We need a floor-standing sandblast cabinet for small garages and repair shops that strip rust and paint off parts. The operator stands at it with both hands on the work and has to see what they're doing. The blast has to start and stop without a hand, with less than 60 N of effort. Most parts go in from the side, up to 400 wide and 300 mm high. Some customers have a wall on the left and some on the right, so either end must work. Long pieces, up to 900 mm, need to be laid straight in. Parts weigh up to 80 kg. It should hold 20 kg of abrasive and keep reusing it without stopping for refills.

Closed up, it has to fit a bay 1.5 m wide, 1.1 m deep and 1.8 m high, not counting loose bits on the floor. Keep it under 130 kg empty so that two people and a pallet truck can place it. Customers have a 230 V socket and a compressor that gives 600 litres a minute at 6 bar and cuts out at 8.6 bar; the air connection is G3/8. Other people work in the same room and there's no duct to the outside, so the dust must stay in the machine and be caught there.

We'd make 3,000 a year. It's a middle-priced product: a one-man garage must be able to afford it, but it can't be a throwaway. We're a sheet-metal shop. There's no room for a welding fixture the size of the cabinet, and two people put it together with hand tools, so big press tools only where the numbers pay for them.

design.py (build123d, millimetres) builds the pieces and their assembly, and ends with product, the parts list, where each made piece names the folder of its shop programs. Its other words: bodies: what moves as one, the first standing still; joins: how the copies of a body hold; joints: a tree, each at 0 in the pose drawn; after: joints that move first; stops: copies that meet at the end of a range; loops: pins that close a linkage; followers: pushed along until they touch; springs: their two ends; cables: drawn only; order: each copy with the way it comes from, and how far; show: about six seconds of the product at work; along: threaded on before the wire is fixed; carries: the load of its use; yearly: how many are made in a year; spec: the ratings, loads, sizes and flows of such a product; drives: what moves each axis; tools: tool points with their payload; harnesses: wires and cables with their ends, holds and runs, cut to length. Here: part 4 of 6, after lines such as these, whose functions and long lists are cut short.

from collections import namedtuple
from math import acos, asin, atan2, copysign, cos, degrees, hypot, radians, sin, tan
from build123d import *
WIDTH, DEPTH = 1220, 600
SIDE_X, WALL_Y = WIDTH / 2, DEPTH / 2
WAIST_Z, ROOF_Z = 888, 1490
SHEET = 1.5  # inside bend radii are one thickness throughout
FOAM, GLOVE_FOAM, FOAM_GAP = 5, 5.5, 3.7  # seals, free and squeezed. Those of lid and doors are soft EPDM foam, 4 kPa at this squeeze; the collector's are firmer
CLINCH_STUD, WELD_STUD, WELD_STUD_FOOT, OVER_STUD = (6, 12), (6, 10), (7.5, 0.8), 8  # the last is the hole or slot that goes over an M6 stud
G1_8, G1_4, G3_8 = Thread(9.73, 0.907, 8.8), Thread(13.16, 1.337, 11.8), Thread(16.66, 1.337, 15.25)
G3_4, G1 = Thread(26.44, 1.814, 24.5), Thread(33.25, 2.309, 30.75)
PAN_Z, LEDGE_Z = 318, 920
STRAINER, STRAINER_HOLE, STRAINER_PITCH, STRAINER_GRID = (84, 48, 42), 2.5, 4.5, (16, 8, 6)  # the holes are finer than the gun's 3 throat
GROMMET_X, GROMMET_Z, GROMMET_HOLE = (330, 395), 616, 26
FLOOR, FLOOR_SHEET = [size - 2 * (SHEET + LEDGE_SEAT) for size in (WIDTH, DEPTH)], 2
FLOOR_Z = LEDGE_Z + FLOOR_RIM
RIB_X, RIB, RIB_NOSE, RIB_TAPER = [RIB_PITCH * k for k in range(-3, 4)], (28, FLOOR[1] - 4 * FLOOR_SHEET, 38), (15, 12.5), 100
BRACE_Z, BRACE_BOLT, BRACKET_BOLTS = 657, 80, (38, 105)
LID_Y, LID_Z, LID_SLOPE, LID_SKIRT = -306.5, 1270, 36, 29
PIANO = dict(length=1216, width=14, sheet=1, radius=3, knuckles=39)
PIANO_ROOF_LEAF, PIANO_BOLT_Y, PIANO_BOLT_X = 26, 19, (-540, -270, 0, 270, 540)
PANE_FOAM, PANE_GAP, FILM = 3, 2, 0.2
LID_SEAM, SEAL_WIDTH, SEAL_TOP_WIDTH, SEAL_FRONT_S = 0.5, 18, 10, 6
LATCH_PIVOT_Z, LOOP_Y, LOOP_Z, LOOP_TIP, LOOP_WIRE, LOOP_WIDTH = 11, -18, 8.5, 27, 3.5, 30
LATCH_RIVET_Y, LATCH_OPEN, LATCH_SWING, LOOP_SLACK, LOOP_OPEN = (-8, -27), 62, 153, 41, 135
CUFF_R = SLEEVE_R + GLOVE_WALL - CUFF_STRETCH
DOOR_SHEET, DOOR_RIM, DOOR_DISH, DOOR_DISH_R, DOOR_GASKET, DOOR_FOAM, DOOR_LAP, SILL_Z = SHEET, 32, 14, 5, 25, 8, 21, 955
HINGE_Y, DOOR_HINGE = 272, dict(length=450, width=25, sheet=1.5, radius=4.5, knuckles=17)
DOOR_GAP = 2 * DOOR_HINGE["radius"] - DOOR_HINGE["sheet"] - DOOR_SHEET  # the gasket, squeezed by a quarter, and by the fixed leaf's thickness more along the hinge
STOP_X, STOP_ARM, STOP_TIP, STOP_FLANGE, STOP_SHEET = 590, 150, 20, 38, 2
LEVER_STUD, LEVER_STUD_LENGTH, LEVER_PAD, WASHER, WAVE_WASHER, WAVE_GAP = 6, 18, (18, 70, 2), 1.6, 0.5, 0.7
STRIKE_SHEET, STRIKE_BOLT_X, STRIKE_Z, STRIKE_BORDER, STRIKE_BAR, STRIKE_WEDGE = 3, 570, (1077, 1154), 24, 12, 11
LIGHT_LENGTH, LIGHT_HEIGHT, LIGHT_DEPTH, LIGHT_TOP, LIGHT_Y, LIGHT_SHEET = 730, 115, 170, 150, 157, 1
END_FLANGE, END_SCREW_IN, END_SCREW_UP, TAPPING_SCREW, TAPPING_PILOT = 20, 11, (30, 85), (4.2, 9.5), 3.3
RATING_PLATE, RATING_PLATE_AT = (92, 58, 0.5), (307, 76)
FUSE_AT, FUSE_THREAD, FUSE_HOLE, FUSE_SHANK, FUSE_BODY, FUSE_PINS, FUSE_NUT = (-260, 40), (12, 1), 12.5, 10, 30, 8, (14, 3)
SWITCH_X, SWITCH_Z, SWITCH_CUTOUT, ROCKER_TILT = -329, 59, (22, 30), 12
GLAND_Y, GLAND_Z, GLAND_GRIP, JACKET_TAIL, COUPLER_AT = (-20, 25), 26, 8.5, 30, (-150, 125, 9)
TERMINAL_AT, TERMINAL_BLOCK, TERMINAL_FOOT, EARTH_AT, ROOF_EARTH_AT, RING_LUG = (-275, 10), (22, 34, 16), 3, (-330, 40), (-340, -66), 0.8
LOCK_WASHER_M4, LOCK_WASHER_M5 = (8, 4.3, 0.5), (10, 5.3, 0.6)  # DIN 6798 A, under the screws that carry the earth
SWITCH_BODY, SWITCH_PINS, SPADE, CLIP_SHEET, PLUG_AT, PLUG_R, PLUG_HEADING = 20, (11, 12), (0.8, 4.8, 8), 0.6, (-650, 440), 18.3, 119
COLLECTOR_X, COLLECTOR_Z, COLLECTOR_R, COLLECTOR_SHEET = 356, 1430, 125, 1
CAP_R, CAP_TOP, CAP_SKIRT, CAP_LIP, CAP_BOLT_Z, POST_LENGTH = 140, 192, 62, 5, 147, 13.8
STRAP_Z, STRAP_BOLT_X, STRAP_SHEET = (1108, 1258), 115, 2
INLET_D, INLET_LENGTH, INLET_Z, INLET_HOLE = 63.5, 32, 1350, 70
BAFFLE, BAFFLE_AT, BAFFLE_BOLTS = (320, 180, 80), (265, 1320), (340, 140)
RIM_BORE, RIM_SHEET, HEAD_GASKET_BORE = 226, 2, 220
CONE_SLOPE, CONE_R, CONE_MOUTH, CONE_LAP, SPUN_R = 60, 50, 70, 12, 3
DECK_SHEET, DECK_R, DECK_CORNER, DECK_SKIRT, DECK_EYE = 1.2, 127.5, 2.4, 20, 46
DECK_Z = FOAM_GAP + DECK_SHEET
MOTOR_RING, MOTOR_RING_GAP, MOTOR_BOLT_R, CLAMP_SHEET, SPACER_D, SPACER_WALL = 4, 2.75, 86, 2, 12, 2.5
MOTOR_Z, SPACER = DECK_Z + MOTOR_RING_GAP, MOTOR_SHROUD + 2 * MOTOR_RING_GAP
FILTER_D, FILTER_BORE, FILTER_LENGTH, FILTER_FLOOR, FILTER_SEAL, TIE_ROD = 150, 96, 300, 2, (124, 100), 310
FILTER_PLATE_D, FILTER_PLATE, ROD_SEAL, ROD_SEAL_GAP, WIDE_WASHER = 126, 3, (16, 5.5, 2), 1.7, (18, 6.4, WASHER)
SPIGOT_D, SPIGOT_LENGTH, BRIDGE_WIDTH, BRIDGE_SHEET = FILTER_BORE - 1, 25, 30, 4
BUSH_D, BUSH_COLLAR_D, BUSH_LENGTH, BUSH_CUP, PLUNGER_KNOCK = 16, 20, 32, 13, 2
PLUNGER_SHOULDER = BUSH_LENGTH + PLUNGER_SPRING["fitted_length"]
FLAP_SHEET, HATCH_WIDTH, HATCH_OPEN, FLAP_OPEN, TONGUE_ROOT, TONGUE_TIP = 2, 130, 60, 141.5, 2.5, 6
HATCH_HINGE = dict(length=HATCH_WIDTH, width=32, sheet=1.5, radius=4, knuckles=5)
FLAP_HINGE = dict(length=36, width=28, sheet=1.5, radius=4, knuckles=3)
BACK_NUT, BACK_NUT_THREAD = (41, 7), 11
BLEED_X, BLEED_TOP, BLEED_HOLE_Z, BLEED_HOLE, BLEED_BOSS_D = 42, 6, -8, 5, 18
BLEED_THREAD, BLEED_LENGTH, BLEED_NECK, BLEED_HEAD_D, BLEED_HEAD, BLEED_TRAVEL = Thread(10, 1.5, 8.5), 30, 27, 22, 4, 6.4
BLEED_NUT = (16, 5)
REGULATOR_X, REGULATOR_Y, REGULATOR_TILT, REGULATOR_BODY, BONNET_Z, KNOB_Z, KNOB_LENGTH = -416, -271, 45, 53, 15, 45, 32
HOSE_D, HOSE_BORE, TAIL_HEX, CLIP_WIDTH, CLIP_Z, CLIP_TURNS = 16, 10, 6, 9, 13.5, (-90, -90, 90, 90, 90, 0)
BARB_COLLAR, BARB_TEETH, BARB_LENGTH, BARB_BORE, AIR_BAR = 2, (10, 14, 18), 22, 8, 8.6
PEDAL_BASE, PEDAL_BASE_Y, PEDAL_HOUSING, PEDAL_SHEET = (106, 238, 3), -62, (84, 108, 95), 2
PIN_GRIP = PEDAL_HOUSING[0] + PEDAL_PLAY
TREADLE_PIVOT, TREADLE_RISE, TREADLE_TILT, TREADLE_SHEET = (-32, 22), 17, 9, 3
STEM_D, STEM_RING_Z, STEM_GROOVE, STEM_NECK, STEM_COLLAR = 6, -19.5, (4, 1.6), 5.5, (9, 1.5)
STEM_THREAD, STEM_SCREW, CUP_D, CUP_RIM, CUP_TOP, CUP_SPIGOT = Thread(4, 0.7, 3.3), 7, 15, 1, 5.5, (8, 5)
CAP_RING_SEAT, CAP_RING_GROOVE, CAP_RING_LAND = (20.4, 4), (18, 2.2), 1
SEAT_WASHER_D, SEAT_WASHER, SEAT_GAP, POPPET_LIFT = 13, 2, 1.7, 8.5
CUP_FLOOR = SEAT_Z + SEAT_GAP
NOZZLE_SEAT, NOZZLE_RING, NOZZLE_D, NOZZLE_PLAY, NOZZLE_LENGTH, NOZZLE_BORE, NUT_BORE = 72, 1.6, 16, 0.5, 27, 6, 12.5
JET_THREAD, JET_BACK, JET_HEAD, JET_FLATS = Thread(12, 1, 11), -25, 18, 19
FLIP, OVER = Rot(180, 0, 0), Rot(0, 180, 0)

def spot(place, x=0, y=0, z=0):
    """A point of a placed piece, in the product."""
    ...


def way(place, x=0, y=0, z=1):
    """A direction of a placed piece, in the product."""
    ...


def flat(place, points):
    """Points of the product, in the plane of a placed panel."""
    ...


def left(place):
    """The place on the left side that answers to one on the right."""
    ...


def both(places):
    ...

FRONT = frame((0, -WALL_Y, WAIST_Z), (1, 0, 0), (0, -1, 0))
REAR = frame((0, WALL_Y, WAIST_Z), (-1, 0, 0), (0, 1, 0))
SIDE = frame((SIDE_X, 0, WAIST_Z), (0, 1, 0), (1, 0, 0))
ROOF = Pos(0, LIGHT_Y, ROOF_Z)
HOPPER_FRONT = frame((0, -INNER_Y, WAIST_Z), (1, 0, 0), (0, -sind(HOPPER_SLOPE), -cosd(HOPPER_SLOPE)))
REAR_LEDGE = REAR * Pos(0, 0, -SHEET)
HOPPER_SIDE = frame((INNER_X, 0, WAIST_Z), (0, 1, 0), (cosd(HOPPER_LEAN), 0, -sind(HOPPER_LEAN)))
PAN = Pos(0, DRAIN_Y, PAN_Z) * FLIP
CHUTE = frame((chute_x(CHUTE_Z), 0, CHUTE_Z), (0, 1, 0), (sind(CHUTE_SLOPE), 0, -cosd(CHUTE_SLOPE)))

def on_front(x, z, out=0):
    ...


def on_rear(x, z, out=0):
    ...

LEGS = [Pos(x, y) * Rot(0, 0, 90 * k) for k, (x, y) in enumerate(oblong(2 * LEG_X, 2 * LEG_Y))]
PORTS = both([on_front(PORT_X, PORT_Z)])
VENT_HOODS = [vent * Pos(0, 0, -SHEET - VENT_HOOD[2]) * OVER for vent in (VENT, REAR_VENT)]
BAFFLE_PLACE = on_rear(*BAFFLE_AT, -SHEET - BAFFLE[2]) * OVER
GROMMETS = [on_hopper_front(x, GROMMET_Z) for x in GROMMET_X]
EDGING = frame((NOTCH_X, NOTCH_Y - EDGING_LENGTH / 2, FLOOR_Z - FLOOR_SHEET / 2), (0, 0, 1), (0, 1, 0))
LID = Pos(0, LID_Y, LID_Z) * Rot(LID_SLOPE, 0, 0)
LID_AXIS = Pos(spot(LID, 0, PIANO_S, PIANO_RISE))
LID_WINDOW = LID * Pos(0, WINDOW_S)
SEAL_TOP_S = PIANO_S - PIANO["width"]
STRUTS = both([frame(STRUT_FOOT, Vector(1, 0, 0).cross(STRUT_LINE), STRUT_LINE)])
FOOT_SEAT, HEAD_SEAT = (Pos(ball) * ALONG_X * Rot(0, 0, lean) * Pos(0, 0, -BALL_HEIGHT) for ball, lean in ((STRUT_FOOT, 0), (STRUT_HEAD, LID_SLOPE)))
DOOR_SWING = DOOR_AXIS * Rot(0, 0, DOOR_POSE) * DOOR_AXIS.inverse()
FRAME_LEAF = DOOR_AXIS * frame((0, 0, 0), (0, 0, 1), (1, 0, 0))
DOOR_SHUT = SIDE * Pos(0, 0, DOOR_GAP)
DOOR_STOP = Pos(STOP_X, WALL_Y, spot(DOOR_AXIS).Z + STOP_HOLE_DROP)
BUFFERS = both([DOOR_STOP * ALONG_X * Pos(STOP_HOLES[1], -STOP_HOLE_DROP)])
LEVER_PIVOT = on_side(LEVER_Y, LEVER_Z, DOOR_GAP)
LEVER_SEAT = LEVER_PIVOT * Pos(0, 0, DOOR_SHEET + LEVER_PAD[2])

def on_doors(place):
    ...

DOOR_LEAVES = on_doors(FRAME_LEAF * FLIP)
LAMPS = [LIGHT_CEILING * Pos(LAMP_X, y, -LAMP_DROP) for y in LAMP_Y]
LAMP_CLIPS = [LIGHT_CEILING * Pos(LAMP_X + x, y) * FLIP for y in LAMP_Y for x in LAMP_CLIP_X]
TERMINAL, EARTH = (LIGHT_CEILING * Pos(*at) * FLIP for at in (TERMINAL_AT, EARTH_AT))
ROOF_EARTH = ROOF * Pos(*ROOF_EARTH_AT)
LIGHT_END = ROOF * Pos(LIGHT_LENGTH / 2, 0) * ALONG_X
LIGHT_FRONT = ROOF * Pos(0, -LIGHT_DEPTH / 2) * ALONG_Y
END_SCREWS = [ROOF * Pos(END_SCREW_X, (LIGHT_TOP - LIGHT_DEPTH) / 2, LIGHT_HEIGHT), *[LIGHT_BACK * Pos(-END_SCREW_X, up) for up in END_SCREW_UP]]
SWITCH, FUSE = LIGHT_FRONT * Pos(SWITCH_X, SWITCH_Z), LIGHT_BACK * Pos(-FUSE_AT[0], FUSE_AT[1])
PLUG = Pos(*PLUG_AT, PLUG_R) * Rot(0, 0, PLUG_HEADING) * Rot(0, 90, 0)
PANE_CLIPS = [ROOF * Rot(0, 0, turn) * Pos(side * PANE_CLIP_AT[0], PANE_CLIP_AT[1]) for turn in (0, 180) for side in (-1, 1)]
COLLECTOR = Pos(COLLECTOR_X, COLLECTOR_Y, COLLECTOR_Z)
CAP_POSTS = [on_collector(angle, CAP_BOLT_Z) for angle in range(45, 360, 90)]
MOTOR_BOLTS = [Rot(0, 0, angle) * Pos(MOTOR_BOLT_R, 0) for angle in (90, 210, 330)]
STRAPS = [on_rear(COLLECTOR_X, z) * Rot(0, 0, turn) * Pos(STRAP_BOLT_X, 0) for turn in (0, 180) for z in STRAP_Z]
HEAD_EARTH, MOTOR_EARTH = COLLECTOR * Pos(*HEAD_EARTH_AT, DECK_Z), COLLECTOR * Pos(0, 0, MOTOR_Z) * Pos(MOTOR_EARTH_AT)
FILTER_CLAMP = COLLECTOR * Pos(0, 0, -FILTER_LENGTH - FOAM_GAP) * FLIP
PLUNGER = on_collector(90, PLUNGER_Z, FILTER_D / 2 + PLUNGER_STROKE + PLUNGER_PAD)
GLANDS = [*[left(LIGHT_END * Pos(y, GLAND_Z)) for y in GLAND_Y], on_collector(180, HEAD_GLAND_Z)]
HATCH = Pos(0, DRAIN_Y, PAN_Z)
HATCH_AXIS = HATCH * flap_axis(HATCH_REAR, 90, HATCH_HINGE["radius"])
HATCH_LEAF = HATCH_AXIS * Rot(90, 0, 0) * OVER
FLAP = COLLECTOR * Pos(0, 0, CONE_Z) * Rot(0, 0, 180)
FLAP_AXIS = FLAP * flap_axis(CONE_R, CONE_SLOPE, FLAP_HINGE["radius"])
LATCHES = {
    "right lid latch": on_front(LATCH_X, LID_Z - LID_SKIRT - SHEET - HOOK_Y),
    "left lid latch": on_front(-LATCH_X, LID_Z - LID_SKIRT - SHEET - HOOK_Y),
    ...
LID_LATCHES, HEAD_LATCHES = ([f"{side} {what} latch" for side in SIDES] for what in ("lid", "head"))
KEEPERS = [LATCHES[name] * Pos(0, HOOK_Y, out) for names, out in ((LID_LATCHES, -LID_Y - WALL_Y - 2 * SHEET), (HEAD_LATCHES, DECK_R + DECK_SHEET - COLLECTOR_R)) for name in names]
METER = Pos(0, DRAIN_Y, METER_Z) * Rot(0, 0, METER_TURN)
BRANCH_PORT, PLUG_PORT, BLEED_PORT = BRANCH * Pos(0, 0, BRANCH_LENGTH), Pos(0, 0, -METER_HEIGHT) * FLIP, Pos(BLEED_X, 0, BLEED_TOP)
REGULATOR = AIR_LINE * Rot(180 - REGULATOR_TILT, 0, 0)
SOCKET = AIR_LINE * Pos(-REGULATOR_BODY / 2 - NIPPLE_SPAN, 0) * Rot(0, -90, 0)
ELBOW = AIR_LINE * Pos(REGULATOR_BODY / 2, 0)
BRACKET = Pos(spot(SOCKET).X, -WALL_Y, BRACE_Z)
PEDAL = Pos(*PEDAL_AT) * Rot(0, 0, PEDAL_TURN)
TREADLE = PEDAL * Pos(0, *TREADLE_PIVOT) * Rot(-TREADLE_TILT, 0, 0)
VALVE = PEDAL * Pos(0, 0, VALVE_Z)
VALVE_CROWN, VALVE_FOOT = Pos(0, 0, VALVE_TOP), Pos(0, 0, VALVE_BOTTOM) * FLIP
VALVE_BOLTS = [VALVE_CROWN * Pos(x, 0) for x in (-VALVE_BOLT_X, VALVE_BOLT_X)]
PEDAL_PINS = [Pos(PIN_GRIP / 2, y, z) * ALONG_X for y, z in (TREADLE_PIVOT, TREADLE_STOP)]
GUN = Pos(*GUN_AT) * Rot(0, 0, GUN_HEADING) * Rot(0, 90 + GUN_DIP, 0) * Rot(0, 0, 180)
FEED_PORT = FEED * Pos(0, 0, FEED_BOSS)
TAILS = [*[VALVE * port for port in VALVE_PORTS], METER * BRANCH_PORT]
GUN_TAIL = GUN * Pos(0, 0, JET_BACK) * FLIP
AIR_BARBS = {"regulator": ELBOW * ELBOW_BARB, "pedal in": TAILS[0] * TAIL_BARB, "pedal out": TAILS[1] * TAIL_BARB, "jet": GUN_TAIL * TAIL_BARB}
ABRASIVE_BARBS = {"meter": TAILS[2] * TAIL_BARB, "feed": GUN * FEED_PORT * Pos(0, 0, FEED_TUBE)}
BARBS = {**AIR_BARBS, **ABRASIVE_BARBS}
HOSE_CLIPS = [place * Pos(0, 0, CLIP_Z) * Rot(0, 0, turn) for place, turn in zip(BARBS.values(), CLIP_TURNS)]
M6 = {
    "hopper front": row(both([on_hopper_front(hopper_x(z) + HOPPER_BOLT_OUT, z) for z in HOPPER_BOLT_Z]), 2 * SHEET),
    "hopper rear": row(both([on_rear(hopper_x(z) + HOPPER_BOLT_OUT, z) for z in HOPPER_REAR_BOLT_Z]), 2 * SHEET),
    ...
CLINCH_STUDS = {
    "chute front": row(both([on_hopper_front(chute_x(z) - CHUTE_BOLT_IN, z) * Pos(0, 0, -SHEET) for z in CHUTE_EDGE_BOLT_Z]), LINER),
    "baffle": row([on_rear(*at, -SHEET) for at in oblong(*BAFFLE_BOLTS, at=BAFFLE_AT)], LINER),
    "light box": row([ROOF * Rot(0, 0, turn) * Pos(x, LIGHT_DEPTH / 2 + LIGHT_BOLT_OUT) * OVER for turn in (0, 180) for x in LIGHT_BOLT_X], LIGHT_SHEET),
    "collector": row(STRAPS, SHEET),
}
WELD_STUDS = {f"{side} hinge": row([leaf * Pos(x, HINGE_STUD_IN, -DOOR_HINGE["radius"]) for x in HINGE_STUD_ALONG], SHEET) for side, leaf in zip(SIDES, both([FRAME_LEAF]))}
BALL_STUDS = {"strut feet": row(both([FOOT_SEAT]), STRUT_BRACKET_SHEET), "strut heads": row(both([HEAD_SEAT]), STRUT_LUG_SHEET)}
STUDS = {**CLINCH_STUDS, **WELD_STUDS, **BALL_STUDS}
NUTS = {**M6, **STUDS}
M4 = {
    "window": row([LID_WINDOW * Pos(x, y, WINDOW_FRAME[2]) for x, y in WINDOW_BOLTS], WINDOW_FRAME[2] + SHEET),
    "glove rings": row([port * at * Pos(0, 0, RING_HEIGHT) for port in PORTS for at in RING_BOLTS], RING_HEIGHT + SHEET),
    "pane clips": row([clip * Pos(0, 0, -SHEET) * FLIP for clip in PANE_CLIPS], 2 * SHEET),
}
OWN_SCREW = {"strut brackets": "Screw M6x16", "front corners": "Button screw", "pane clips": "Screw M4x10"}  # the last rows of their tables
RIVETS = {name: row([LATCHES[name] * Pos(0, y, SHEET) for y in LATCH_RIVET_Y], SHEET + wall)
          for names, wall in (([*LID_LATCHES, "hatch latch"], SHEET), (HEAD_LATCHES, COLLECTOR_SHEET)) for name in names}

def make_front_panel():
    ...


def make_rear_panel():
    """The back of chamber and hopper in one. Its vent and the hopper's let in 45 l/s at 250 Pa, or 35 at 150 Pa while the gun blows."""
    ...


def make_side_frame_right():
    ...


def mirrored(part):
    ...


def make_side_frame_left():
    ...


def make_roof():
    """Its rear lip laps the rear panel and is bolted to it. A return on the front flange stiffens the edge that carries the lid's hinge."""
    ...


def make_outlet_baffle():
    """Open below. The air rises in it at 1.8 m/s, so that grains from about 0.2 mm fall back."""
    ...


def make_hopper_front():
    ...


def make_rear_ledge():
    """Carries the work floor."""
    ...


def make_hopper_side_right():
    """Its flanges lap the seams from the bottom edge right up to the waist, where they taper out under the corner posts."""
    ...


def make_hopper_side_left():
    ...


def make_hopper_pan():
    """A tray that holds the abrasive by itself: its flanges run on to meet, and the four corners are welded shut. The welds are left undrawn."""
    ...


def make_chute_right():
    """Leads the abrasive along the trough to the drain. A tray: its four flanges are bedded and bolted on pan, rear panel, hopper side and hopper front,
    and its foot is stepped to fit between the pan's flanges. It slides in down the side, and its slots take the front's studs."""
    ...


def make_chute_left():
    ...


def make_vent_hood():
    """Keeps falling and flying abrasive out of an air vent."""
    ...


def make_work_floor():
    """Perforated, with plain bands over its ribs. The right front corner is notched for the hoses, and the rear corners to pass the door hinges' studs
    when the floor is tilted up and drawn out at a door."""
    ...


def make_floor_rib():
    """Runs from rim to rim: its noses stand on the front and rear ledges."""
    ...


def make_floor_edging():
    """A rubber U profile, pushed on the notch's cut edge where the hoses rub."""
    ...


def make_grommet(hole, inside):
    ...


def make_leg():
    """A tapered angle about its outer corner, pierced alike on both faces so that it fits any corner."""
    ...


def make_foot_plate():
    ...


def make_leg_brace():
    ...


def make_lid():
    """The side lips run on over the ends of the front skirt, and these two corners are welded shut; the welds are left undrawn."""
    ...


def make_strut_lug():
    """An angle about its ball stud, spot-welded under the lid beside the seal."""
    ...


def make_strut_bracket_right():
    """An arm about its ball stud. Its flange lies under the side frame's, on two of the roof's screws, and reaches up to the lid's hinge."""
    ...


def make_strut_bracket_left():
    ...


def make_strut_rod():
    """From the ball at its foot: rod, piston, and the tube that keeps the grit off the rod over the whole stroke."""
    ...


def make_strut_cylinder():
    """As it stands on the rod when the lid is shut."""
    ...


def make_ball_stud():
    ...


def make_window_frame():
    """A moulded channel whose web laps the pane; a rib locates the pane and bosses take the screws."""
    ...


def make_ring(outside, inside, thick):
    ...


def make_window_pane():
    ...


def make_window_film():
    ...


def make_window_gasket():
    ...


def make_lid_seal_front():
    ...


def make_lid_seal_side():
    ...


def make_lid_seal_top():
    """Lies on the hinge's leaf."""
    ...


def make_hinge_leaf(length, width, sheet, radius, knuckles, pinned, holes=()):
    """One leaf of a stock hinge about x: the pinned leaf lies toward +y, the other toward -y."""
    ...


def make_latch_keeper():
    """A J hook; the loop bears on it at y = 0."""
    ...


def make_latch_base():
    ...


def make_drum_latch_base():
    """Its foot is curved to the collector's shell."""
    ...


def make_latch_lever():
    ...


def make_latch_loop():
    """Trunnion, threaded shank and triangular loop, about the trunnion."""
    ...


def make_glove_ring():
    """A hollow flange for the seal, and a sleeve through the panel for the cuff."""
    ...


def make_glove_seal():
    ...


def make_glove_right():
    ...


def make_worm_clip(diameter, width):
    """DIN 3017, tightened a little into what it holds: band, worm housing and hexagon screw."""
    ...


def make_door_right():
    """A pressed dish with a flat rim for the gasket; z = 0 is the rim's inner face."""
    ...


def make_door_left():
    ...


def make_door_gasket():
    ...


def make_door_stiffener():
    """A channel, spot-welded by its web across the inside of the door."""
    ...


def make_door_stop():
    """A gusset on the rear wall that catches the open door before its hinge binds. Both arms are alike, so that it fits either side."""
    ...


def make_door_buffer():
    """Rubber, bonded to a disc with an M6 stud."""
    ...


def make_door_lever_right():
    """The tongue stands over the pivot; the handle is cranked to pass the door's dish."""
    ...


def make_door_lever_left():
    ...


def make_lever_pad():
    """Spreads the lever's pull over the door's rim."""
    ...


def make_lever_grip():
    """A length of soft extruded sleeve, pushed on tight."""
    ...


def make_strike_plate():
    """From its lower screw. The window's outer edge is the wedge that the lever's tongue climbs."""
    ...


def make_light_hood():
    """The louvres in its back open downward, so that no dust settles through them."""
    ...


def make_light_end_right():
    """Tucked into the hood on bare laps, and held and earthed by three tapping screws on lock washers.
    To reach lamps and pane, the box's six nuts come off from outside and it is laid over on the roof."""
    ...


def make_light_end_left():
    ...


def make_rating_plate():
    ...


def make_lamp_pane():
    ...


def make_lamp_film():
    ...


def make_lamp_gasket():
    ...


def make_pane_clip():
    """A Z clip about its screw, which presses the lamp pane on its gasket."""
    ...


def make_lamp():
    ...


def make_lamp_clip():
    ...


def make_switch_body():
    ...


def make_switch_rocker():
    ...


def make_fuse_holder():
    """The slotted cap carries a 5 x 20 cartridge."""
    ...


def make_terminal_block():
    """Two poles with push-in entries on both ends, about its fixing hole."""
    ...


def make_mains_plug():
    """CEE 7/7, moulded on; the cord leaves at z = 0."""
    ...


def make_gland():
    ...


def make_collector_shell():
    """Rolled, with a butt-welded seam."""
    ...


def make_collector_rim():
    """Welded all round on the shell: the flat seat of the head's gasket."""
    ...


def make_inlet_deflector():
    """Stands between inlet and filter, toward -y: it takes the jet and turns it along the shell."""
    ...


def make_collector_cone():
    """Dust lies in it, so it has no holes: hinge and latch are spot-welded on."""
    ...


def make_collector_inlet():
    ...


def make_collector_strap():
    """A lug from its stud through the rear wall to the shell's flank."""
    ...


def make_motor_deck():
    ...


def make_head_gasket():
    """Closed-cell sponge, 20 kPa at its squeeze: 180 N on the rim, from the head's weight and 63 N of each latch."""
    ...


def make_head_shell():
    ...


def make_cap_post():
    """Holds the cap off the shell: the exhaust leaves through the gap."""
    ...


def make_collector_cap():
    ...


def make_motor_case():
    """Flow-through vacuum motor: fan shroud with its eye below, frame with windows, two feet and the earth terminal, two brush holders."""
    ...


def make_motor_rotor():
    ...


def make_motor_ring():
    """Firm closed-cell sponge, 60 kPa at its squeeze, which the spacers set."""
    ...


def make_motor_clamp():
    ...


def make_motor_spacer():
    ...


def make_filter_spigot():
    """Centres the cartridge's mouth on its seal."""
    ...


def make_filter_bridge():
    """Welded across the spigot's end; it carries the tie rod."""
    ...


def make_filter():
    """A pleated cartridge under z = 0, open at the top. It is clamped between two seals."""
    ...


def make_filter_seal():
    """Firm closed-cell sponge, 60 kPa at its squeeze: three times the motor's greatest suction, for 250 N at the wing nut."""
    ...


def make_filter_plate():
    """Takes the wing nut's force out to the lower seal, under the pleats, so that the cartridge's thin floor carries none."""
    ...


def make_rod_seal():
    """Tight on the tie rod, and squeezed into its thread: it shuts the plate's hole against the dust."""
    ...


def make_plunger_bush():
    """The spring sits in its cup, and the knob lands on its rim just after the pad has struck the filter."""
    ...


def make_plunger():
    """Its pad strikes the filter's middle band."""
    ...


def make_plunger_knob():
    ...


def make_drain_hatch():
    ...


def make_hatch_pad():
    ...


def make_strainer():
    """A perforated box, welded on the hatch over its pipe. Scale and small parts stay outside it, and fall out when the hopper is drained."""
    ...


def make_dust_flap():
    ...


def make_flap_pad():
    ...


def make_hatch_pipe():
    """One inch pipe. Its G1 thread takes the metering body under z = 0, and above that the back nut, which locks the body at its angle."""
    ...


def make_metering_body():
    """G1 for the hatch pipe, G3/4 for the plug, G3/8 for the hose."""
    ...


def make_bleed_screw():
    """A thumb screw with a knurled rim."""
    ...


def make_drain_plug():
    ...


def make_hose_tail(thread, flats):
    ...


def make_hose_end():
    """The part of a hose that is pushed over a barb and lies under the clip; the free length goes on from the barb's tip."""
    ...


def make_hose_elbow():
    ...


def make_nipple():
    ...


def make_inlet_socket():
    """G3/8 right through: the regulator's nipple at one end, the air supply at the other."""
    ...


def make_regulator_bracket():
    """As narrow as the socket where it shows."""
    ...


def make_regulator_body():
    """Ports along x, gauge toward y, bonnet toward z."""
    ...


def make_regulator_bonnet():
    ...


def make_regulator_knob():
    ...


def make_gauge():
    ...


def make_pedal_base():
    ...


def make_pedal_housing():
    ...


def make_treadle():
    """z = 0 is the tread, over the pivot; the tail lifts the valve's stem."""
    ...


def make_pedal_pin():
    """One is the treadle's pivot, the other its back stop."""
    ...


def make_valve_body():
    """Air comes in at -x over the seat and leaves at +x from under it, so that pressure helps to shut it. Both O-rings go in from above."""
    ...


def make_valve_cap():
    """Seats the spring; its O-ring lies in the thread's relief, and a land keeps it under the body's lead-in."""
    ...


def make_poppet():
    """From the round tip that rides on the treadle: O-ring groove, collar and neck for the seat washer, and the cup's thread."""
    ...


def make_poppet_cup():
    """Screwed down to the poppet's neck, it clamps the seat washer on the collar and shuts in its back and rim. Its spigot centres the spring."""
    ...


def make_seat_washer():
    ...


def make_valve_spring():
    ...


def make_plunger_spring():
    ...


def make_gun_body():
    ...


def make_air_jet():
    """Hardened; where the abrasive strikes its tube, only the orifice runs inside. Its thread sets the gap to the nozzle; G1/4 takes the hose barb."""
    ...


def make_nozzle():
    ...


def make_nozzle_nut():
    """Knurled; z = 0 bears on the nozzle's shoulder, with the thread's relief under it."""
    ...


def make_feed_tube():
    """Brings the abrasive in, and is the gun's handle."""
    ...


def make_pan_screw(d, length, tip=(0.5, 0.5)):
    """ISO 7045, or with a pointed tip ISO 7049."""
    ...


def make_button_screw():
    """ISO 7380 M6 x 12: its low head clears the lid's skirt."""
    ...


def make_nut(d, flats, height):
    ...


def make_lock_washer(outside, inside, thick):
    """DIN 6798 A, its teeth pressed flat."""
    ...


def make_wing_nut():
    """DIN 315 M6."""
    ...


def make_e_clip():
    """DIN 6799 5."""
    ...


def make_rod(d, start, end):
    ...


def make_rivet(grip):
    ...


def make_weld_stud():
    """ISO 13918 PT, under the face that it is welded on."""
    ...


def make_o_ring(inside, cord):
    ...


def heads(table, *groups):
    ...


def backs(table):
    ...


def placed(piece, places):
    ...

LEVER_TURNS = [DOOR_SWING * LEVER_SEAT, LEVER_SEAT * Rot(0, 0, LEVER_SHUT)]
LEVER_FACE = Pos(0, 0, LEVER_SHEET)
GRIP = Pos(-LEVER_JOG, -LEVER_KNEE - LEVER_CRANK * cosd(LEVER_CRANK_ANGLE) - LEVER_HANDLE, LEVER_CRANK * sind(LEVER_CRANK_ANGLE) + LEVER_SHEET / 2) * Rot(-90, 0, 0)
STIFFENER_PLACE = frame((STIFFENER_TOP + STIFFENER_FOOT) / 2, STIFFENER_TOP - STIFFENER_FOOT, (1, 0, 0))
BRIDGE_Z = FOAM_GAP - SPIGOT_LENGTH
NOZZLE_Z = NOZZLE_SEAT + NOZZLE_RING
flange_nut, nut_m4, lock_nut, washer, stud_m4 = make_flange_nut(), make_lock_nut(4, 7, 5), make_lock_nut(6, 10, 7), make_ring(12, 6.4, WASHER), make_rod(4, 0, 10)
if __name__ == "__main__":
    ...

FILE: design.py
    assembly = Compound(children=[
        FRONT * make_front_panel(),  # Front panel-1
        REAR * make_rear_panel(),  # Rear panel-1
        SIDE * make_side_frame_right(),  # Side frame right-1
        left(SIDE) * make_side_frame_left(),  # Side frame left-1
        ROOF * make_roof(),  # Roof-1
        BAFFLE_PLACE * make_outlet_baffle(),  # Outlet baffle-1
        HOPPER_FRONT * make_hopper_front(),  # Hopper front-1
        REAR_LEDGE * make_rear_ledge(),  # Rear ledge-1
        HOPPER_SIDE * make_hopper_side_right(),  # Hopper side right-1
        left(HOPPER_SIDE) * make_hopper_side_left(),  # Hopper side left-1
        PAN * make_hopper_pan(),  # Hopper pan-1
        CHUTE * make_chute_right(),  # Chute right-1
        left(CHUTE) * make_chute_left(),  # Chute left-1
        *placed(make_vent_hood(), VENT_HOODS),  # Vent hood
        *placed(make_grommet(GROMMET_HOLE, HOSE_D), GROMMETS),  # Hose grommet
        Pos(0, 0, FLOOR_Z) * make_work_floor(),  # Work floor-1
        *placed(make_floor_rib(), [Pos(x, 0, FLOOR_Z - FLOOR_SHEET) for x in RIB_X]),  # Floor rib
        EDGING * make_floor_edging(),  # Floor edging-1
        *placed(make_leg(), LEGS),  # Leg
        *placed(make_foot_plate(), LEGS),  # Foot plate
        *placed(make_leg_brace(), [Rot(0, 0, turn) * Pos(SIDE_X, 0, BRACE_Z) for turn in (0, 180)]),  # Leg brace

        LID * make_lid(),  # Lid-1
        *placed(make_strut_lug(), both([HEAD_SEAT])),  # Strut lug
        FOOT_SEAT * make_strut_bracket_right(),  # Strut bracket right-1
        left(FOOT_SEAT) * make_strut_bracket_left(),  # Strut bracket left-1
        *placed(make_strut_rod(), STRUTS),  # Strut rod
        *placed(make_strut_cylinder(), STRUTS),  # Strut cylinder
        *placed(make_ball_stud(), heads(BALL_STUDS)),  # Ball stud
        LID_WINDOW * make_window_frame(),  # Window frame-1
        LID_WINDOW * make_window_gasket(),  # Window gasket-1
        LID_WINDOW * Pos(0, 0, PANE_GAP) * make_window_pane(),  # Window pane-1
        LID_WINDOW * Pos(0, 0, PANE_GAP - FILM) * make_window_film(),  # Window film-1
        LID * Pos(0, SEAL_FRONT_S + SEAL_WIDTH / 2, -SHEET - FOAM) * make_lid_seal_front(),  # Lid seal front-1
        *placed(make_lid_seal_side(), both([LID * Pos(SIDE_X - 3 - SEAL_WIDTH / 2, (SEAL_FRONT_S + SEAL_WIDTH + SEAL_TOP_S) / 2, -SHEET - FOAM)])),  # Lid seal side
        LID * Pos(0, SEAL_TOP_S + SEAL_TOP_WIDTH / 2, -SHEET - FOAM) * make_lid_seal_top(),  # Lid seal top-1
        LID_AXIS * make_hinge_leaf(**{**PIANO, "width": PIANO_ROOF_LEAF}, pinned=True, holes=[(x, PIANO_BOLT_Y) for x in PIANO_BOLT_X]),  # Lid hinge fixed-1
        LID_AXIS * Rot(LID_SLOPE, 0, 0) * make_hinge_leaf(**PIANO, pinned=False),  # Lid hinge moving-1
        *placed(make_latch_keeper(), KEEPERS),  # Latch keeper
        *placed(make_latch_base(), [latch for name, latch in LATCHES.items() if name not in HEAD_LATCHES]),  # Latch base
        *placed(make_drum_latch_base(), [LATCHES[name] for name in HEAD_LATCHES]),  # Drum latch base
        *placed(make_latch_lever(), LATCHES.values()),  # Latch lever

        *placed(make_latch_loop(), [latch * Pos(0, LOOP_Y, LOOP_Z) for latch in LATCHES.values()]),  # Latch loop

        *placed(make_glove_ring(), PORTS),  # Glove ring
        *placed(make_glove_seal(), PORTS),  # Glove seal
        PORTS[0] * (glove := make_glove_right()),  # Glove right-1
        PORTS[1] * mirrored(glove),  # Glove left-1
        *placed(make_worm_clip(2 * CUFF_R, 12), [port * Pos(0, 0, -26) for port in PORTS]),  # Glove clamp

        DOOR_SWING * DOOR_SHUT * make_door_right(),  # Door right-1
        left(DOOR_SHUT) * make_door_left(),  # Door left-1
        *placed(make_door_gasket(), [DOOR_SWING * DOOR_SHUT * Pos(0, 0, -DOOR_FOAM / 2), left(DOOR_SHUT) * Pos(0, 0, -DOOR_GAP / 2) * OVER]),  # Door gasket
        *placed(make_door_stiffener(), on_doors(STIFFENER_PLACE)),  # Door stiffener
        *placed(make_hinge_leaf(**DOOR_HINGE, pinned=True), both([FRAME_LEAF])),  # Door hinge fixed
        *placed(make_hinge_leaf(**DOOR_HINGE, pinned=False), DOOR_LEAVES),  # Door hinge moving
        *placed(make_door_stop(), [DOOR_STOP, left(DOOR_STOP) * Rot(0, 0, -90)]),  # Door stop
        *placed(make_door_buffer(), BUFFERS),  # Door buffer
        LEVER_TURNS[0] * LEVER_FACE * make_door_lever_right(),  # Door lever right-1
        left(LEVER_TURNS[1]) * LEVER_FACE * make_door_lever_left(),  # Door lever left-1
        *placed(make_lever_grip(), [LEVER_TURNS[0] * GRIP, left(LEVER_TURNS[1] * GRIP)]),  # Lever grip
        *placed(make_rod(LEVER_STUD, 0, LEVER_STUD_LENGTH), on_doors(LEVER_PIVOT)),  # Lever stud
        *placed(make_lever_pad(), on_doors(LEVER_PIVOT * Pos(0, 0, DOOR_SHEET))),  # Lever pad
        *placed(washer, on_doors(LEVER_SEAT * LEVER_FACE * Pos(0, 0, WAVE_GAP))),  # Washer M6
        *placed(make_ring(12, 6.4, WAVE_WASHER), on_doors(LEVER_SEAT * LEVER_FACE)),  # Wave washer
        *placed(lock_nut, on_doors(LEVER_SEAT * LEVER_FACE * Pos(0, 0, WAVE_GAP + WASHER))),  # Lock nut M6
        *placed(make_strike_plate(), [at * Rot(0, turn, 0) for at, turn in zip(both([on_front(STRIKE_BOLT_X, STRIKE_Z[0], STRIKE_SHEET / 2)]), (0, 180))]),  # Strike plate

        ROOF * make_light_hood(),  # Light hood-1
        LIGHT_END * make_light_end_right(),  # Light end right-1
        left(LIGHT_END) * make_light_end_left(),  # Light end left-1
        *placed(make_pan_screw(*TAPPING_SCREW, tip=(1.7, 3.4)), [seat * Pos(0, 0, LOCK_WASHER_M4[2]) for seat in both(END_SCREWS)]),  # Tapping screw
        *placed(make_lock_washer(*LOCK_WASHER_M4), [*both(END_SCREWS), MOTOR_EARTH * Pos(0, 0, RING_LUG)]),  # Lock washer M4
        LIGHT_FRONT * Pos(*RATING_PLATE_AT) * make_rating_plate(),  # Rating plate-1
        ROOF * make_lamp_gasket(),  # Lamp gasket-1
        ROOF * Pos(0, 0, PANE_GAP) * make_lamp_pane(),  # Lamp pane-1
        ROOF * Pos(0, 0, PANE_GAP - FILM) * make_lamp_film(),  # Lamp film-1
        *placed(make_pane_clip(), PANE_CLIPS),  # Pane clip
        *placed(make_lamp(), LAMPS),  # Lamp
        *placed(make_lamp_clip(), LAMP_CLIPS),  # Lamp clip
        SWITCH * make_switch_body(),  # Switch body-1
        SWITCH * Rot(ROCKER_TILT, 0, 0) * make_switch_rocker(),  # Switch rocker-1
        FUSE * make_fuse_holder(),  # Fuse holder-1
        FUSE * Pos(0, 0, -LIGHT_SHEET) * FLIP * make_nut(FUSE_THREAD[0], *FUSE_NUT),  # Holder nut-1
        TERMINAL * make_terminal_block(),  # Terminal block-1
        *placed(stud_m4, [at * Pos(0, 0, -LIGHT_SHEET) for at in (*LAMP_CLIPS, TERMINAL)]),  # Stud M4
        *placed(stud_m4, [EARTH * Pos(0, 0, -LIGHT_SHEET), HEAD_EARTH * Pos(0, 0, -DECK_SHEET), ROOF_EARTH * Pos(0, 0, -SHEET)]),  # Earth stud
        *placed(nut_m4, [stud * Pos(0, 0, lugs * RING_LUG) for stud, lugs in ((EARTH, 3), (HEAD_EARTH, 2), (ROOF_EARTH, 1))]),  # Earth nut
        PLUG * make_mains_plug(),  # Mains plug-1
        *placed(make_gland(), GLANDS),  # Cable gland
        *placed(make_nut(16, 19, 4), [gland * Pos(0, 0, -wall) * FLIP for gland, wall in zip(GLANDS, (SHEET, SHEET, COLLECTOR_SHEET + 0.5))]),  # Gland nut

        COLLECTOR * make_collector_shell(),  # Collector shell-1
        COLLECTOR * Pos(0, 0, -RIM_SHEET) * make_collector_rim(),  # Collector rim-1
        COLLECTOR * Pos(0, 0, INLET_Z - COLLECTOR_Z) * make_inlet_deflector(),  # Inlet deflector-1
        FLAP * make_collector_cone(),  # Collector cone-1
        on_rear(COLLECTOR_X, INLET_Z, -10) * make_collector_inlet(),  # Collector inlet-1
        on_rear(COLLECTOR_X, INLET_Z) * make_grommet(INLET_HOLE, INLET_D),  # Inlet grommet-1
        *placed(make_collector_strap(), STRAPS),  # Collector strap
        FLAP * make_dust_flap(),  # Dust flap-1
        FLAP * Pos(0, 0, -FOAM) * make_flap_pad(),  # Flap pad-1
        FLAP_AXIS * Rot(CONE_SLOPE, 0, 0) * OVER * make_hinge_leaf(**FLAP_HINGE, pinned=True),  # Flap hinge fixed-1
        FLAP_AXIS * OVER * make_hinge_leaf(**FLAP_HINGE, pinned=False),  # Flap hinge moving-1
        PLUNGER * make_plunger_bush(),  # Plunger bush-1
        PLUNGER * make_plunger(),  # Plunger-1
        PLUNGER * Pos(0, 0, BUSH_LENGTH) * make_plunger_spring(),  # Plunger spring-1
        PLUNGER * Pos(0, 0, PLUNGER_SHOULDER) * make_plunger_knob(),  # Plunger knob-1
        COLLECTOR * make_motor_deck(),  # Motor deck-1
        COLLECTOR * Pos(0, 0, FOAM_GAP - FOAM) * make_head_gasket(),  # Head gasket-1
        COLLECTOR * make_head_shell(),  # Head shell-1
        *placed(make_cap_post(), CAP_POSTS),  # Cap post
        COLLECTOR * make_collector_cap(),  # Collector cap-1
        *placed(make_lock_washer(*LOCK_WASHER_M5), [post * Pos(0, 0, CAP_R - COLLECTOR_R) for post in CAP_POSTS]),  # Lock washer M5
        *placed(make_pan_screw(5, 10), [post * Pos(0, 0, CAP_R - COLLECTOR_R + LOCK_WASHER_M5[2]) for post in CAP_POSTS]),  # Screw M5x10
        COLLECTOR * Pos(0, 0, MOTOR_Z) * make_motor_case(),  # Motor case-1
        COLLECTOR * Pos(0, 0, MOTOR_Z) * make_motor_rotor(),  # Motor rotor-1
        MOTOR_EARTH * Pos(0, 0, RING_LUG + LOCK_WASHER_M4[2]) * make_pan_screw(4, 8),  # Earth screw-1
        *placed(make_motor_ring(), [COLLECTOR * Pos(0, 0, z) for z in (DECK_Z, DECK_Z + SPACER - MOTOR_RING)]),  # Motor ring
        COLLECTOR * Pos(0, 0, DECK_Z + SPACER) * make_motor_clamp(),  # Motor clamp-1
        *placed(make_motor_spacer(), [COLLECTOR * at * Pos(0, 0, DECK_Z) for at in MOTOR_BOLTS]),  # Motor spacer
        *placed(make_pan_screw(6, 60), [COLLECTOR * at * Pos(0, 0, FOAM_GAP) * FLIP for at in MOTOR_BOLTS]),  # Screw M6x60
        COLLECTOR * Pos(0, 0, BRIDGE_Z) * make_filter_spigot(),  # Filter spigot-1
        COLLECTOR * Pos(0, 0, BRIDGE_Z) * make_filter_bridge(),  # Filter bridge-1
        COLLECTOR * Pos(0, 0, BRIDGE_Z + 8) * make_rod(6, -TIE_ROD, 0),  # Filter rod-1
        COLLECTOR * make_filter(),  # Filter-1
        *placed(make_filter_seal(), [face * Pos(0, 0, -FOAM) for face in (COLLECTOR * Pos(0, 0, FOAM_GAP), FILTER_CLAMP)]),  # Filter seal
        FILTER_CLAMP * make_filter_plate(),  # Filter plate-1
        FILTER_CLAMP * Pos(0, 0, FILTER_PLATE) * make_rod_seal(),  # Rod seal-1
        FILTER_CLAMP * Pos(0, 0, FILTER_PLATE + ROD_SEAL_GAP) * make_ring(*WIDE_WASHER),  # Wide washer-1
        FILTER_CLAMP * Pos(0, 0, FILTER_PLATE + ROD_SEAL_GAP + WASHER) * make_wing_nut(),  # Wing nut-1

        HATCH * make_drain_hatch(),  # Drain hatch-1
        HATCH * Pos(0, 0, -FOAM_GAP) * make_hatch_pad(),  # Hatch pad-1
        HATCH * Pos(0, 0, STRAINER[2] - FOAM_GAP) * make_strainer(),  # Strainer-1
        HATCH_LEAF * make_hinge_leaf(**HATCH_HINGE, pinned=True, holes=flat(HATCH_LEAF, map(spot, heads(M6, "hatch hinge")))),  # Hatch hinge fixed-1
        HATCH_AXIS * OVER * make_hinge_leaf(**HATCH_HINGE, pinned=False),  # Hatch hinge moving-1
        METER * make_hatch_pipe(),  # Hatch pipe-1
        METER * make_nut(G1.d, *BACK_NUT),  # Back nut-1
        METER * make_metering_body(),  # Metering body-1
        METER * Pos(BLEED_X, 0, BLEED_HOLE_Z) * make_bleed_screw(),  # Bleed screw-1
        METER * BLEED_PORT * make_nut(BLEED_THREAD.d, *BLEED_NUT),  # Bleed nut-1
        METER * PLUG_PORT * make_drain_plug(),  # Drain plug-1

        BRACKET * make_regulator_bracket(),  # Regulator bracket-1
        SOCKET * make_inlet_socket(),  # Inlet socket-1
        SOCKET * make_nipple(),  # Nipple-1
        REGULATOR * make_regulator_body(),  # Regulator body-1
        REGULATOR * make_regulator_bonnet(),  # Regulator bonnet-1
        REGULATOR * Pos(0, 0, KNOB_Z) * make_regulator_knob(),  # Regulator knob-1
        REGULATOR * Pos(0, REGULATOR_BODY / 2) * Rot(-90, 0, 0) * make_gauge(),  # Gauge-1
        ELBOW * make_hose_elbow(),  # Hose elbow-1
        *placed(make_hose_tail(G3_8, 19), TAILS),  # Hose tail
        GUN_TAIL * make_hose_tail(G1_4, 17),  # Gun tail-1
        *placed(hose_end := make_hose_end(), AIR_BARBS.values()),  # Air hose end
        *placed(hose_end, ABRASIVE_BARBS.values()),  # Abrasive hose end
        *placed(make_worm_clip(HOSE_D, CLIP_WIDTH), HOSE_CLIPS),  # Hose clip

        PEDAL * Pos(0, PEDAL_BASE_Y) * make_pedal_base(),  # Pedal base-1
        PEDAL * make_pedal_housing(),  # Pedal housing-1
        TREADLE * Pos(0, 0, TREADLE_RISE) * make_treadle(),  # Treadle-1
        *placed(make_pedal_pin(), [PEDAL * at for at in PEDAL_PINS]),  # Pedal pin
        *placed(make_e_clip(), [PEDAL * at * Pos(0, 0, -PIN_GRIP) * FLIP for at in PEDAL_PINS]),  # E-clip
        VALVE * make_valve_body(),  # Valve body-1
        VALVE * VALVE_CROWN * make_valve_cap(),  # Valve cap-1
        VALVE * VALVE_CROWN * Pos(0, 0, -CAP_RING_LAND - CAP_RING_GROOVE[1] / 2) * make_o_ring(18, 1.5),  # Cap O-ring-1
        VALVE * make_poppet(),  # Poppet-1
        VALVE * make_poppet_cup(),  # Poppet cup-1
        VALVE * Pos(0, 0, CUP_FLOOR - SEAT_WASHER) * make_seat_washer(),  # Seat washer-1
        VALVE * Pos(0, 0, STEM_RING_Z) * make_o_ring(4, 1.2),  # Stem O-ring-1
        VALVE * Pos(0, 0, CUP_TOP) * make_valve_spring(),  # Valve spring-1
        *placed(make_pan_screw(4, 10), [*heads(M4, "pane clips"), *[VALVE * bolt * Pos(0, 0, PEDAL_SHEET) for bolt in VALVE_BOLTS]]),  # Screw M4x10

        GUN * make_gun_body(),  # Gun body-1
        GUN * make_air_jet(),  # Air jet-1
        GUN * FLIP * make_nut(JET_THREAD.d, 18, 6),  # Jet nut-1
        GUN * Pos(0, 0, NOZZLE_SEAT + NOZZLE_RING / 2) * make_o_ring(12, 2),  # Nozzle O-ring-1
        GUN * Pos(0, 0, NOZZLE_Z) * make_nozzle(),  # Nozzle-1
        GUN * Pos(0, 0, NOZZLE_Z + NOZZLE_LENGTH) * make_nozzle_nut(),  # Nozzle nut-1
        GUN * FEED_PORT * make_feed_tube(),  # Feed tube-1

        *placed(make_pan_screw(6, 12), heads(M6, *[group for group in M6 if group not in OWN_SCREW])),  # Screw M6x12
        *placed(make_pan_screw(6, 16), heads(M6, "strut brackets")),  # Screw M6x16
        *placed(make_button_screw(), heads(M6, "front corners")),  # Button screw
        *placed(make_rod(CLINCH_STUD[0], 0, CLINCH_STUD[1]), [stud * Pos(0, 0, STRAP_SHEET if stud in STRAPS else SHEET) * FLIP for stud in heads(CLINCH_STUDS)]),  # Stud M6
        *placed(make_weld_stud(), heads(WELD_STUDS)),  # Weld stud
        *placed(flange_nut, backs(NUTS)),  # Flange nut M6
        *placed(flange_nut, [COLLECTOR * at * Pos(0, 0, DECK_Z + SPACER + CLAMP_SHEET) for at in MOTOR_BOLTS]),  # Flange nut M6
        *placed(flange_nut, [COLLECTOR * Pos(0, 0, BRIDGE_Z), COLLECTOR * Pos(0, 0, BRIDGE_Z - BRIDGE_SHEET) * FLIP]),  # Flange nut M6
        *placed(flange_nut, [buffer * Pos(0, 0, -STOP_SHEET) * FLIP for buffer in BUFFERS]),  # Flange nut M6
        *placed(make_pan_screw(4, 16), heads(M4, *list(M4)[:-1])),  # Screw M4x16
        *placed(nut_m4, backs(M4)),  # Nut M4
        *placed(nut_m4, [*[clip * Pos(0, 0, CLIP_SHEET) for clip in LAMP_CLIPS], TERMINAL * Pos(0, 0, TERMINAL_FOOT)]),  # Nut M4
        *placed(make_rivet(2 * SHEET), heads(RIVETS, *LID_LATCHES, "hatch latch")),  # Rivet long
        *placed(make_rivet(SHEET + COLLECTOR_SHEET), heads(RIVETS, *HEAD_LATCHES)),  # Rivet short
    ])


# ---------------------------------------------------------------- product

def at(place, x=0, y=0, z=0):
    return [round(v, 3) for v in spot(place, x, y, z)]


def to(place, x=0, y=0, z=1):
    return [round(v, 6) for v in way(place, x, y, z)]


def copies(piece, *numbers):
    return [f"{piece}-{n}" for n in numbers]


def ones(*pieces):
    return [f"{piece}-1" for piece in pieces]


def in_row(piece, table, group):
    """The copies of a fastener in one named row."""
    groups = [name for name, rows in table.items() for _ in rows]
    return [f"{piece}-{k + 1}" for k, name in enumerate(groups) if name == group]


def thread(male, size, start, end, place=Location()):
    return {"male": male, "d": size[0], "pitch": size[1], "from": at(place, z=start), "to": at(place, z=end)}


def made(material, finish, *pieces, **more):
    return {piece: {"folder": piece.lower().replace(" ", "_"), "material": material, "finish": finish, **more} for piece in pieces}


def bought(name, finish, material, grams, **more):
    """A bought part or unit; grams gives its pieces with their masses."""
    return {piece: {"bought": name, "finish": finish, "material": material, "grams": mass, **more} for piece, mass in grams.items()}


def put(names, come=None, travel=40, **more):
    return {"put": [names] if isinstance(names, str) else names, **({"from": list(come), "travel": travel} if come else {}), **more}


def aside(name, *steps):
    return {"group": name, "steps": list(steps)}


def through_door(place, out):
    """The way out of the cabinet for a fastener: clear of its wall, up through the floor's ledges, and out at the right door opening."""
    points = [place, place + out * (55 if place.Z > LEDGE_Z else 25), *([Vector(CHAMBER_MIDDLE[:2] + (WAIST_Z,))] if place.Z < LEDGE_Z else []), Vector(CHAMBER_MIDDLE)]
    return [*[b - a for a, b in zip(points, points[1:])], (WIDTH, 0, 0)]


def past_baffle(place, out):
    return [out * BAFFLE[2], *through_door(place + out * BAFFLE[2], out)]


def past_strainer(place, out):
    rise = Vector(0, 0, STRAINER[2])
    return [out * 14, rise, *through_door(place + out * 14 + rise, out)]


def from_below(place, out):
    return [out * 14, (0, 0, -450), out * 120]


def from_side(place, out):
    return [out * 14, (200 if place.X > 0 else -200, 0, 0)]


def under_stop(place, out):
    return [out * 14, (0, 0, -STOP_FLANGE), from_side(place, out)[1]]


def bolted(*groups, screw_way=None, nut_way=through_door, table=NUTS, screw="Screw M6x12", nut="Flange nut M6"):
    """Steps that put the screws of each row that has no studs, then its nuts: straight in, or by the way given."""
    steps = []
    for group in groups:
        screws = [] if group in STUDS else [(OWN_SCREW.get(group, screw), 1, screw_way)]
        for piece, sense, route in (*screws, (nut, -1, nut_way)):
            batches, counted = {}, {group: table[group]} if piece == OWN_SCREW.get(group) else table
            for head, name in zip(heads(table, group), in_row(piece, counted, group)):
                corner = (spot(head).X > 1, spot(head).Y > 1) if route else ()
                batches.setdefault((tuple(to(head, z=sense)), corner), {})[name] = spot(head)
            for (out, _), batch in batches.items():
                middle = sum(batch.values(), Vector()) / len(batch)
                steps.append(put(list(batch), path=[list(move) for move in route(middle, Vector(out))]) if route else put(list(batch), out, 18))
    return steps


def bolted_m4(group, **ways):
    return bolted(group, table=M4, screw="Screw M4x16", nut="Nut M4", **ways)


def studded(group):
    """The step that presses a row of studs in from behind, or welds it on from the front."""
    piece, table, sense = ("Stud M6", CLINCH_STUDS, 1) if group in CLINCH_STUDS else ("Weld stud", WELD_STUDS, -1)
    return put(in_row(piece, table, group), to(heads(table, group)[0], z=sense), 18)


def latched(*names):
    """Steps that hook toggle latches in and fix them."""
    steps = []
    for name in names:
        k, out = LATCH_NUMBER[name], to(LATCHES[name])
        steps.append(put([LATCH_BASE[name], f"Latch lever-{k}", f"Latch loop-{k}"], path=[to(LATCHES[name], 0, TONGUE_TIP, 0), to(LATCHES[name], z=40)]))
        if name in HEAD_LATCHES:
            steps.append(put(in_row("Rivet short", {head: RIVETS[head] for head in HEAD_LATCHES}, name), out, 6))
        elif name in RIVETS:
            steps.append(put(in_row("Rivet long", RIVETS, name), out, 6))
    return steps


def hosed(*names):
    """Steps that push a hose on its barb and slide the clip over it."""
    return [put(piece, to(BARBS[name])) for name in names for piece in HOSE_JOINTS[name][1:]]


def hinge(name, on, place, axis, span=None, **more):
    return {"name": name, "type": "hinge", "on": on, "moves": name, "at": at(place), "axis": to(place, *axis), **({"range": span} if span else {}), **more}


def slide(name, place, axis, span, on="frame", **more):
    return {**hinge(name, on, place, axis, span, **more), "type": "slide"}


def screwed(name, on, place, size, travel, **more):
    return {**hinge(name, on, place, UP, [360 * end / size.pitch for end in travel], **more), "type": "screw", "pitch": size.pitch}


def unlatched(*names, loop=LOOP_OPEN):
    return {joint: value for name in names for joint, value in ((name, LATCH_OPEN), (f"{name} loop", loop))}


def hose(name, start, end, kind, colour, *points, grommet=None):
    """A hose from barb to barb; where it enters the hopper, a grommet grips and seals it."""
    ends = {key: {"on": BARBED[barb_name], "by": "fitting", "at": at(BARBS[barb_name], z=BARB_LENGTH), "out": to(BARBS[barb_name])}
            for key, barb_name in (("a", start), ("b", end))}
    holds = {"grommet": {"by": f"Hose grommet-{grommet}", "at": at(GROMMETS[grommet - 1], z=-SHEET / 2), "along": to(HOPPER_FRONT, z=-1)}} if grommet else {}
    return {"name": name, "ends": ends, "holds": holds, "runs": [["a", *points, "b"]], "cables": [{"kind": kind, "d": HOSE_D, "colour": colour, "from": "a", "to": "b"}]}

def gland_hold(k):
    return {"by": f"Cable gland-{k}", "at": at(GLANDS[k - 1], z=GLAND_GRIP), "along": to(GLANDS[k - 1])}


def stripped(k, **more):
    """The end of a cable's jacket, just inside its gland."""
    return {"by": "strip", "at": at(GLANDS[k - 1], z=GLAND_GRIP - JACKET_TAIL), "along": to(GLANDS[k - 1], z=-1), **more}


def coupler_end(out, **more):
    """One half of the IEC 60320 pair in the extractor's cord: the socket is on the light box's side."""
    return {"by": "C13", "at": at(ROOF, *COUPLER_AT), "out": out, "row": BEHIND, **more}


def switch_end(level, pole=0):
    """Both tabs of one level, or only the live (-1) or neutral (1) one."""
    tab = at(SWITCH, pole * SWITCH_PINS[0] / 2, level * SWITCH_PINS[1] / 2, -SWITCH_BODY - SPADE[2])
    return {"on": "Switch body-1", "by": "spade 4.8", "at": tab, "out": BEHIND, "row": RIGHT, "pitch": SWITCH_PINS[0]}


def fuse_end(side):
    return {"on": "Fuse holder-1", "by": "spade 4.8", "at": at(FUSE, side * FUSE_PINS / 2, 0, -FUSE_BODY - SPADE[2]), "out": to(FUSE, z=-1)}


def terminal_end(side, height):
    return {"on": "Terminal block-1", "by": "spring", "at": at(TERMINAL, side * TERMINAL_BLOCK[0] / 2, 0, height), "out": [side, 0, 0], "row": BEHIND, "pitch": 20}


def earth_end(k, out):
    stud = (EARTH, HEAD_EARTH, ROOF_EARTH)[k - 1]
    return {"on": f"Earth stud-{k}", "by": "ring M4", "at": at(stud), "out": out, "row": to(stud)}
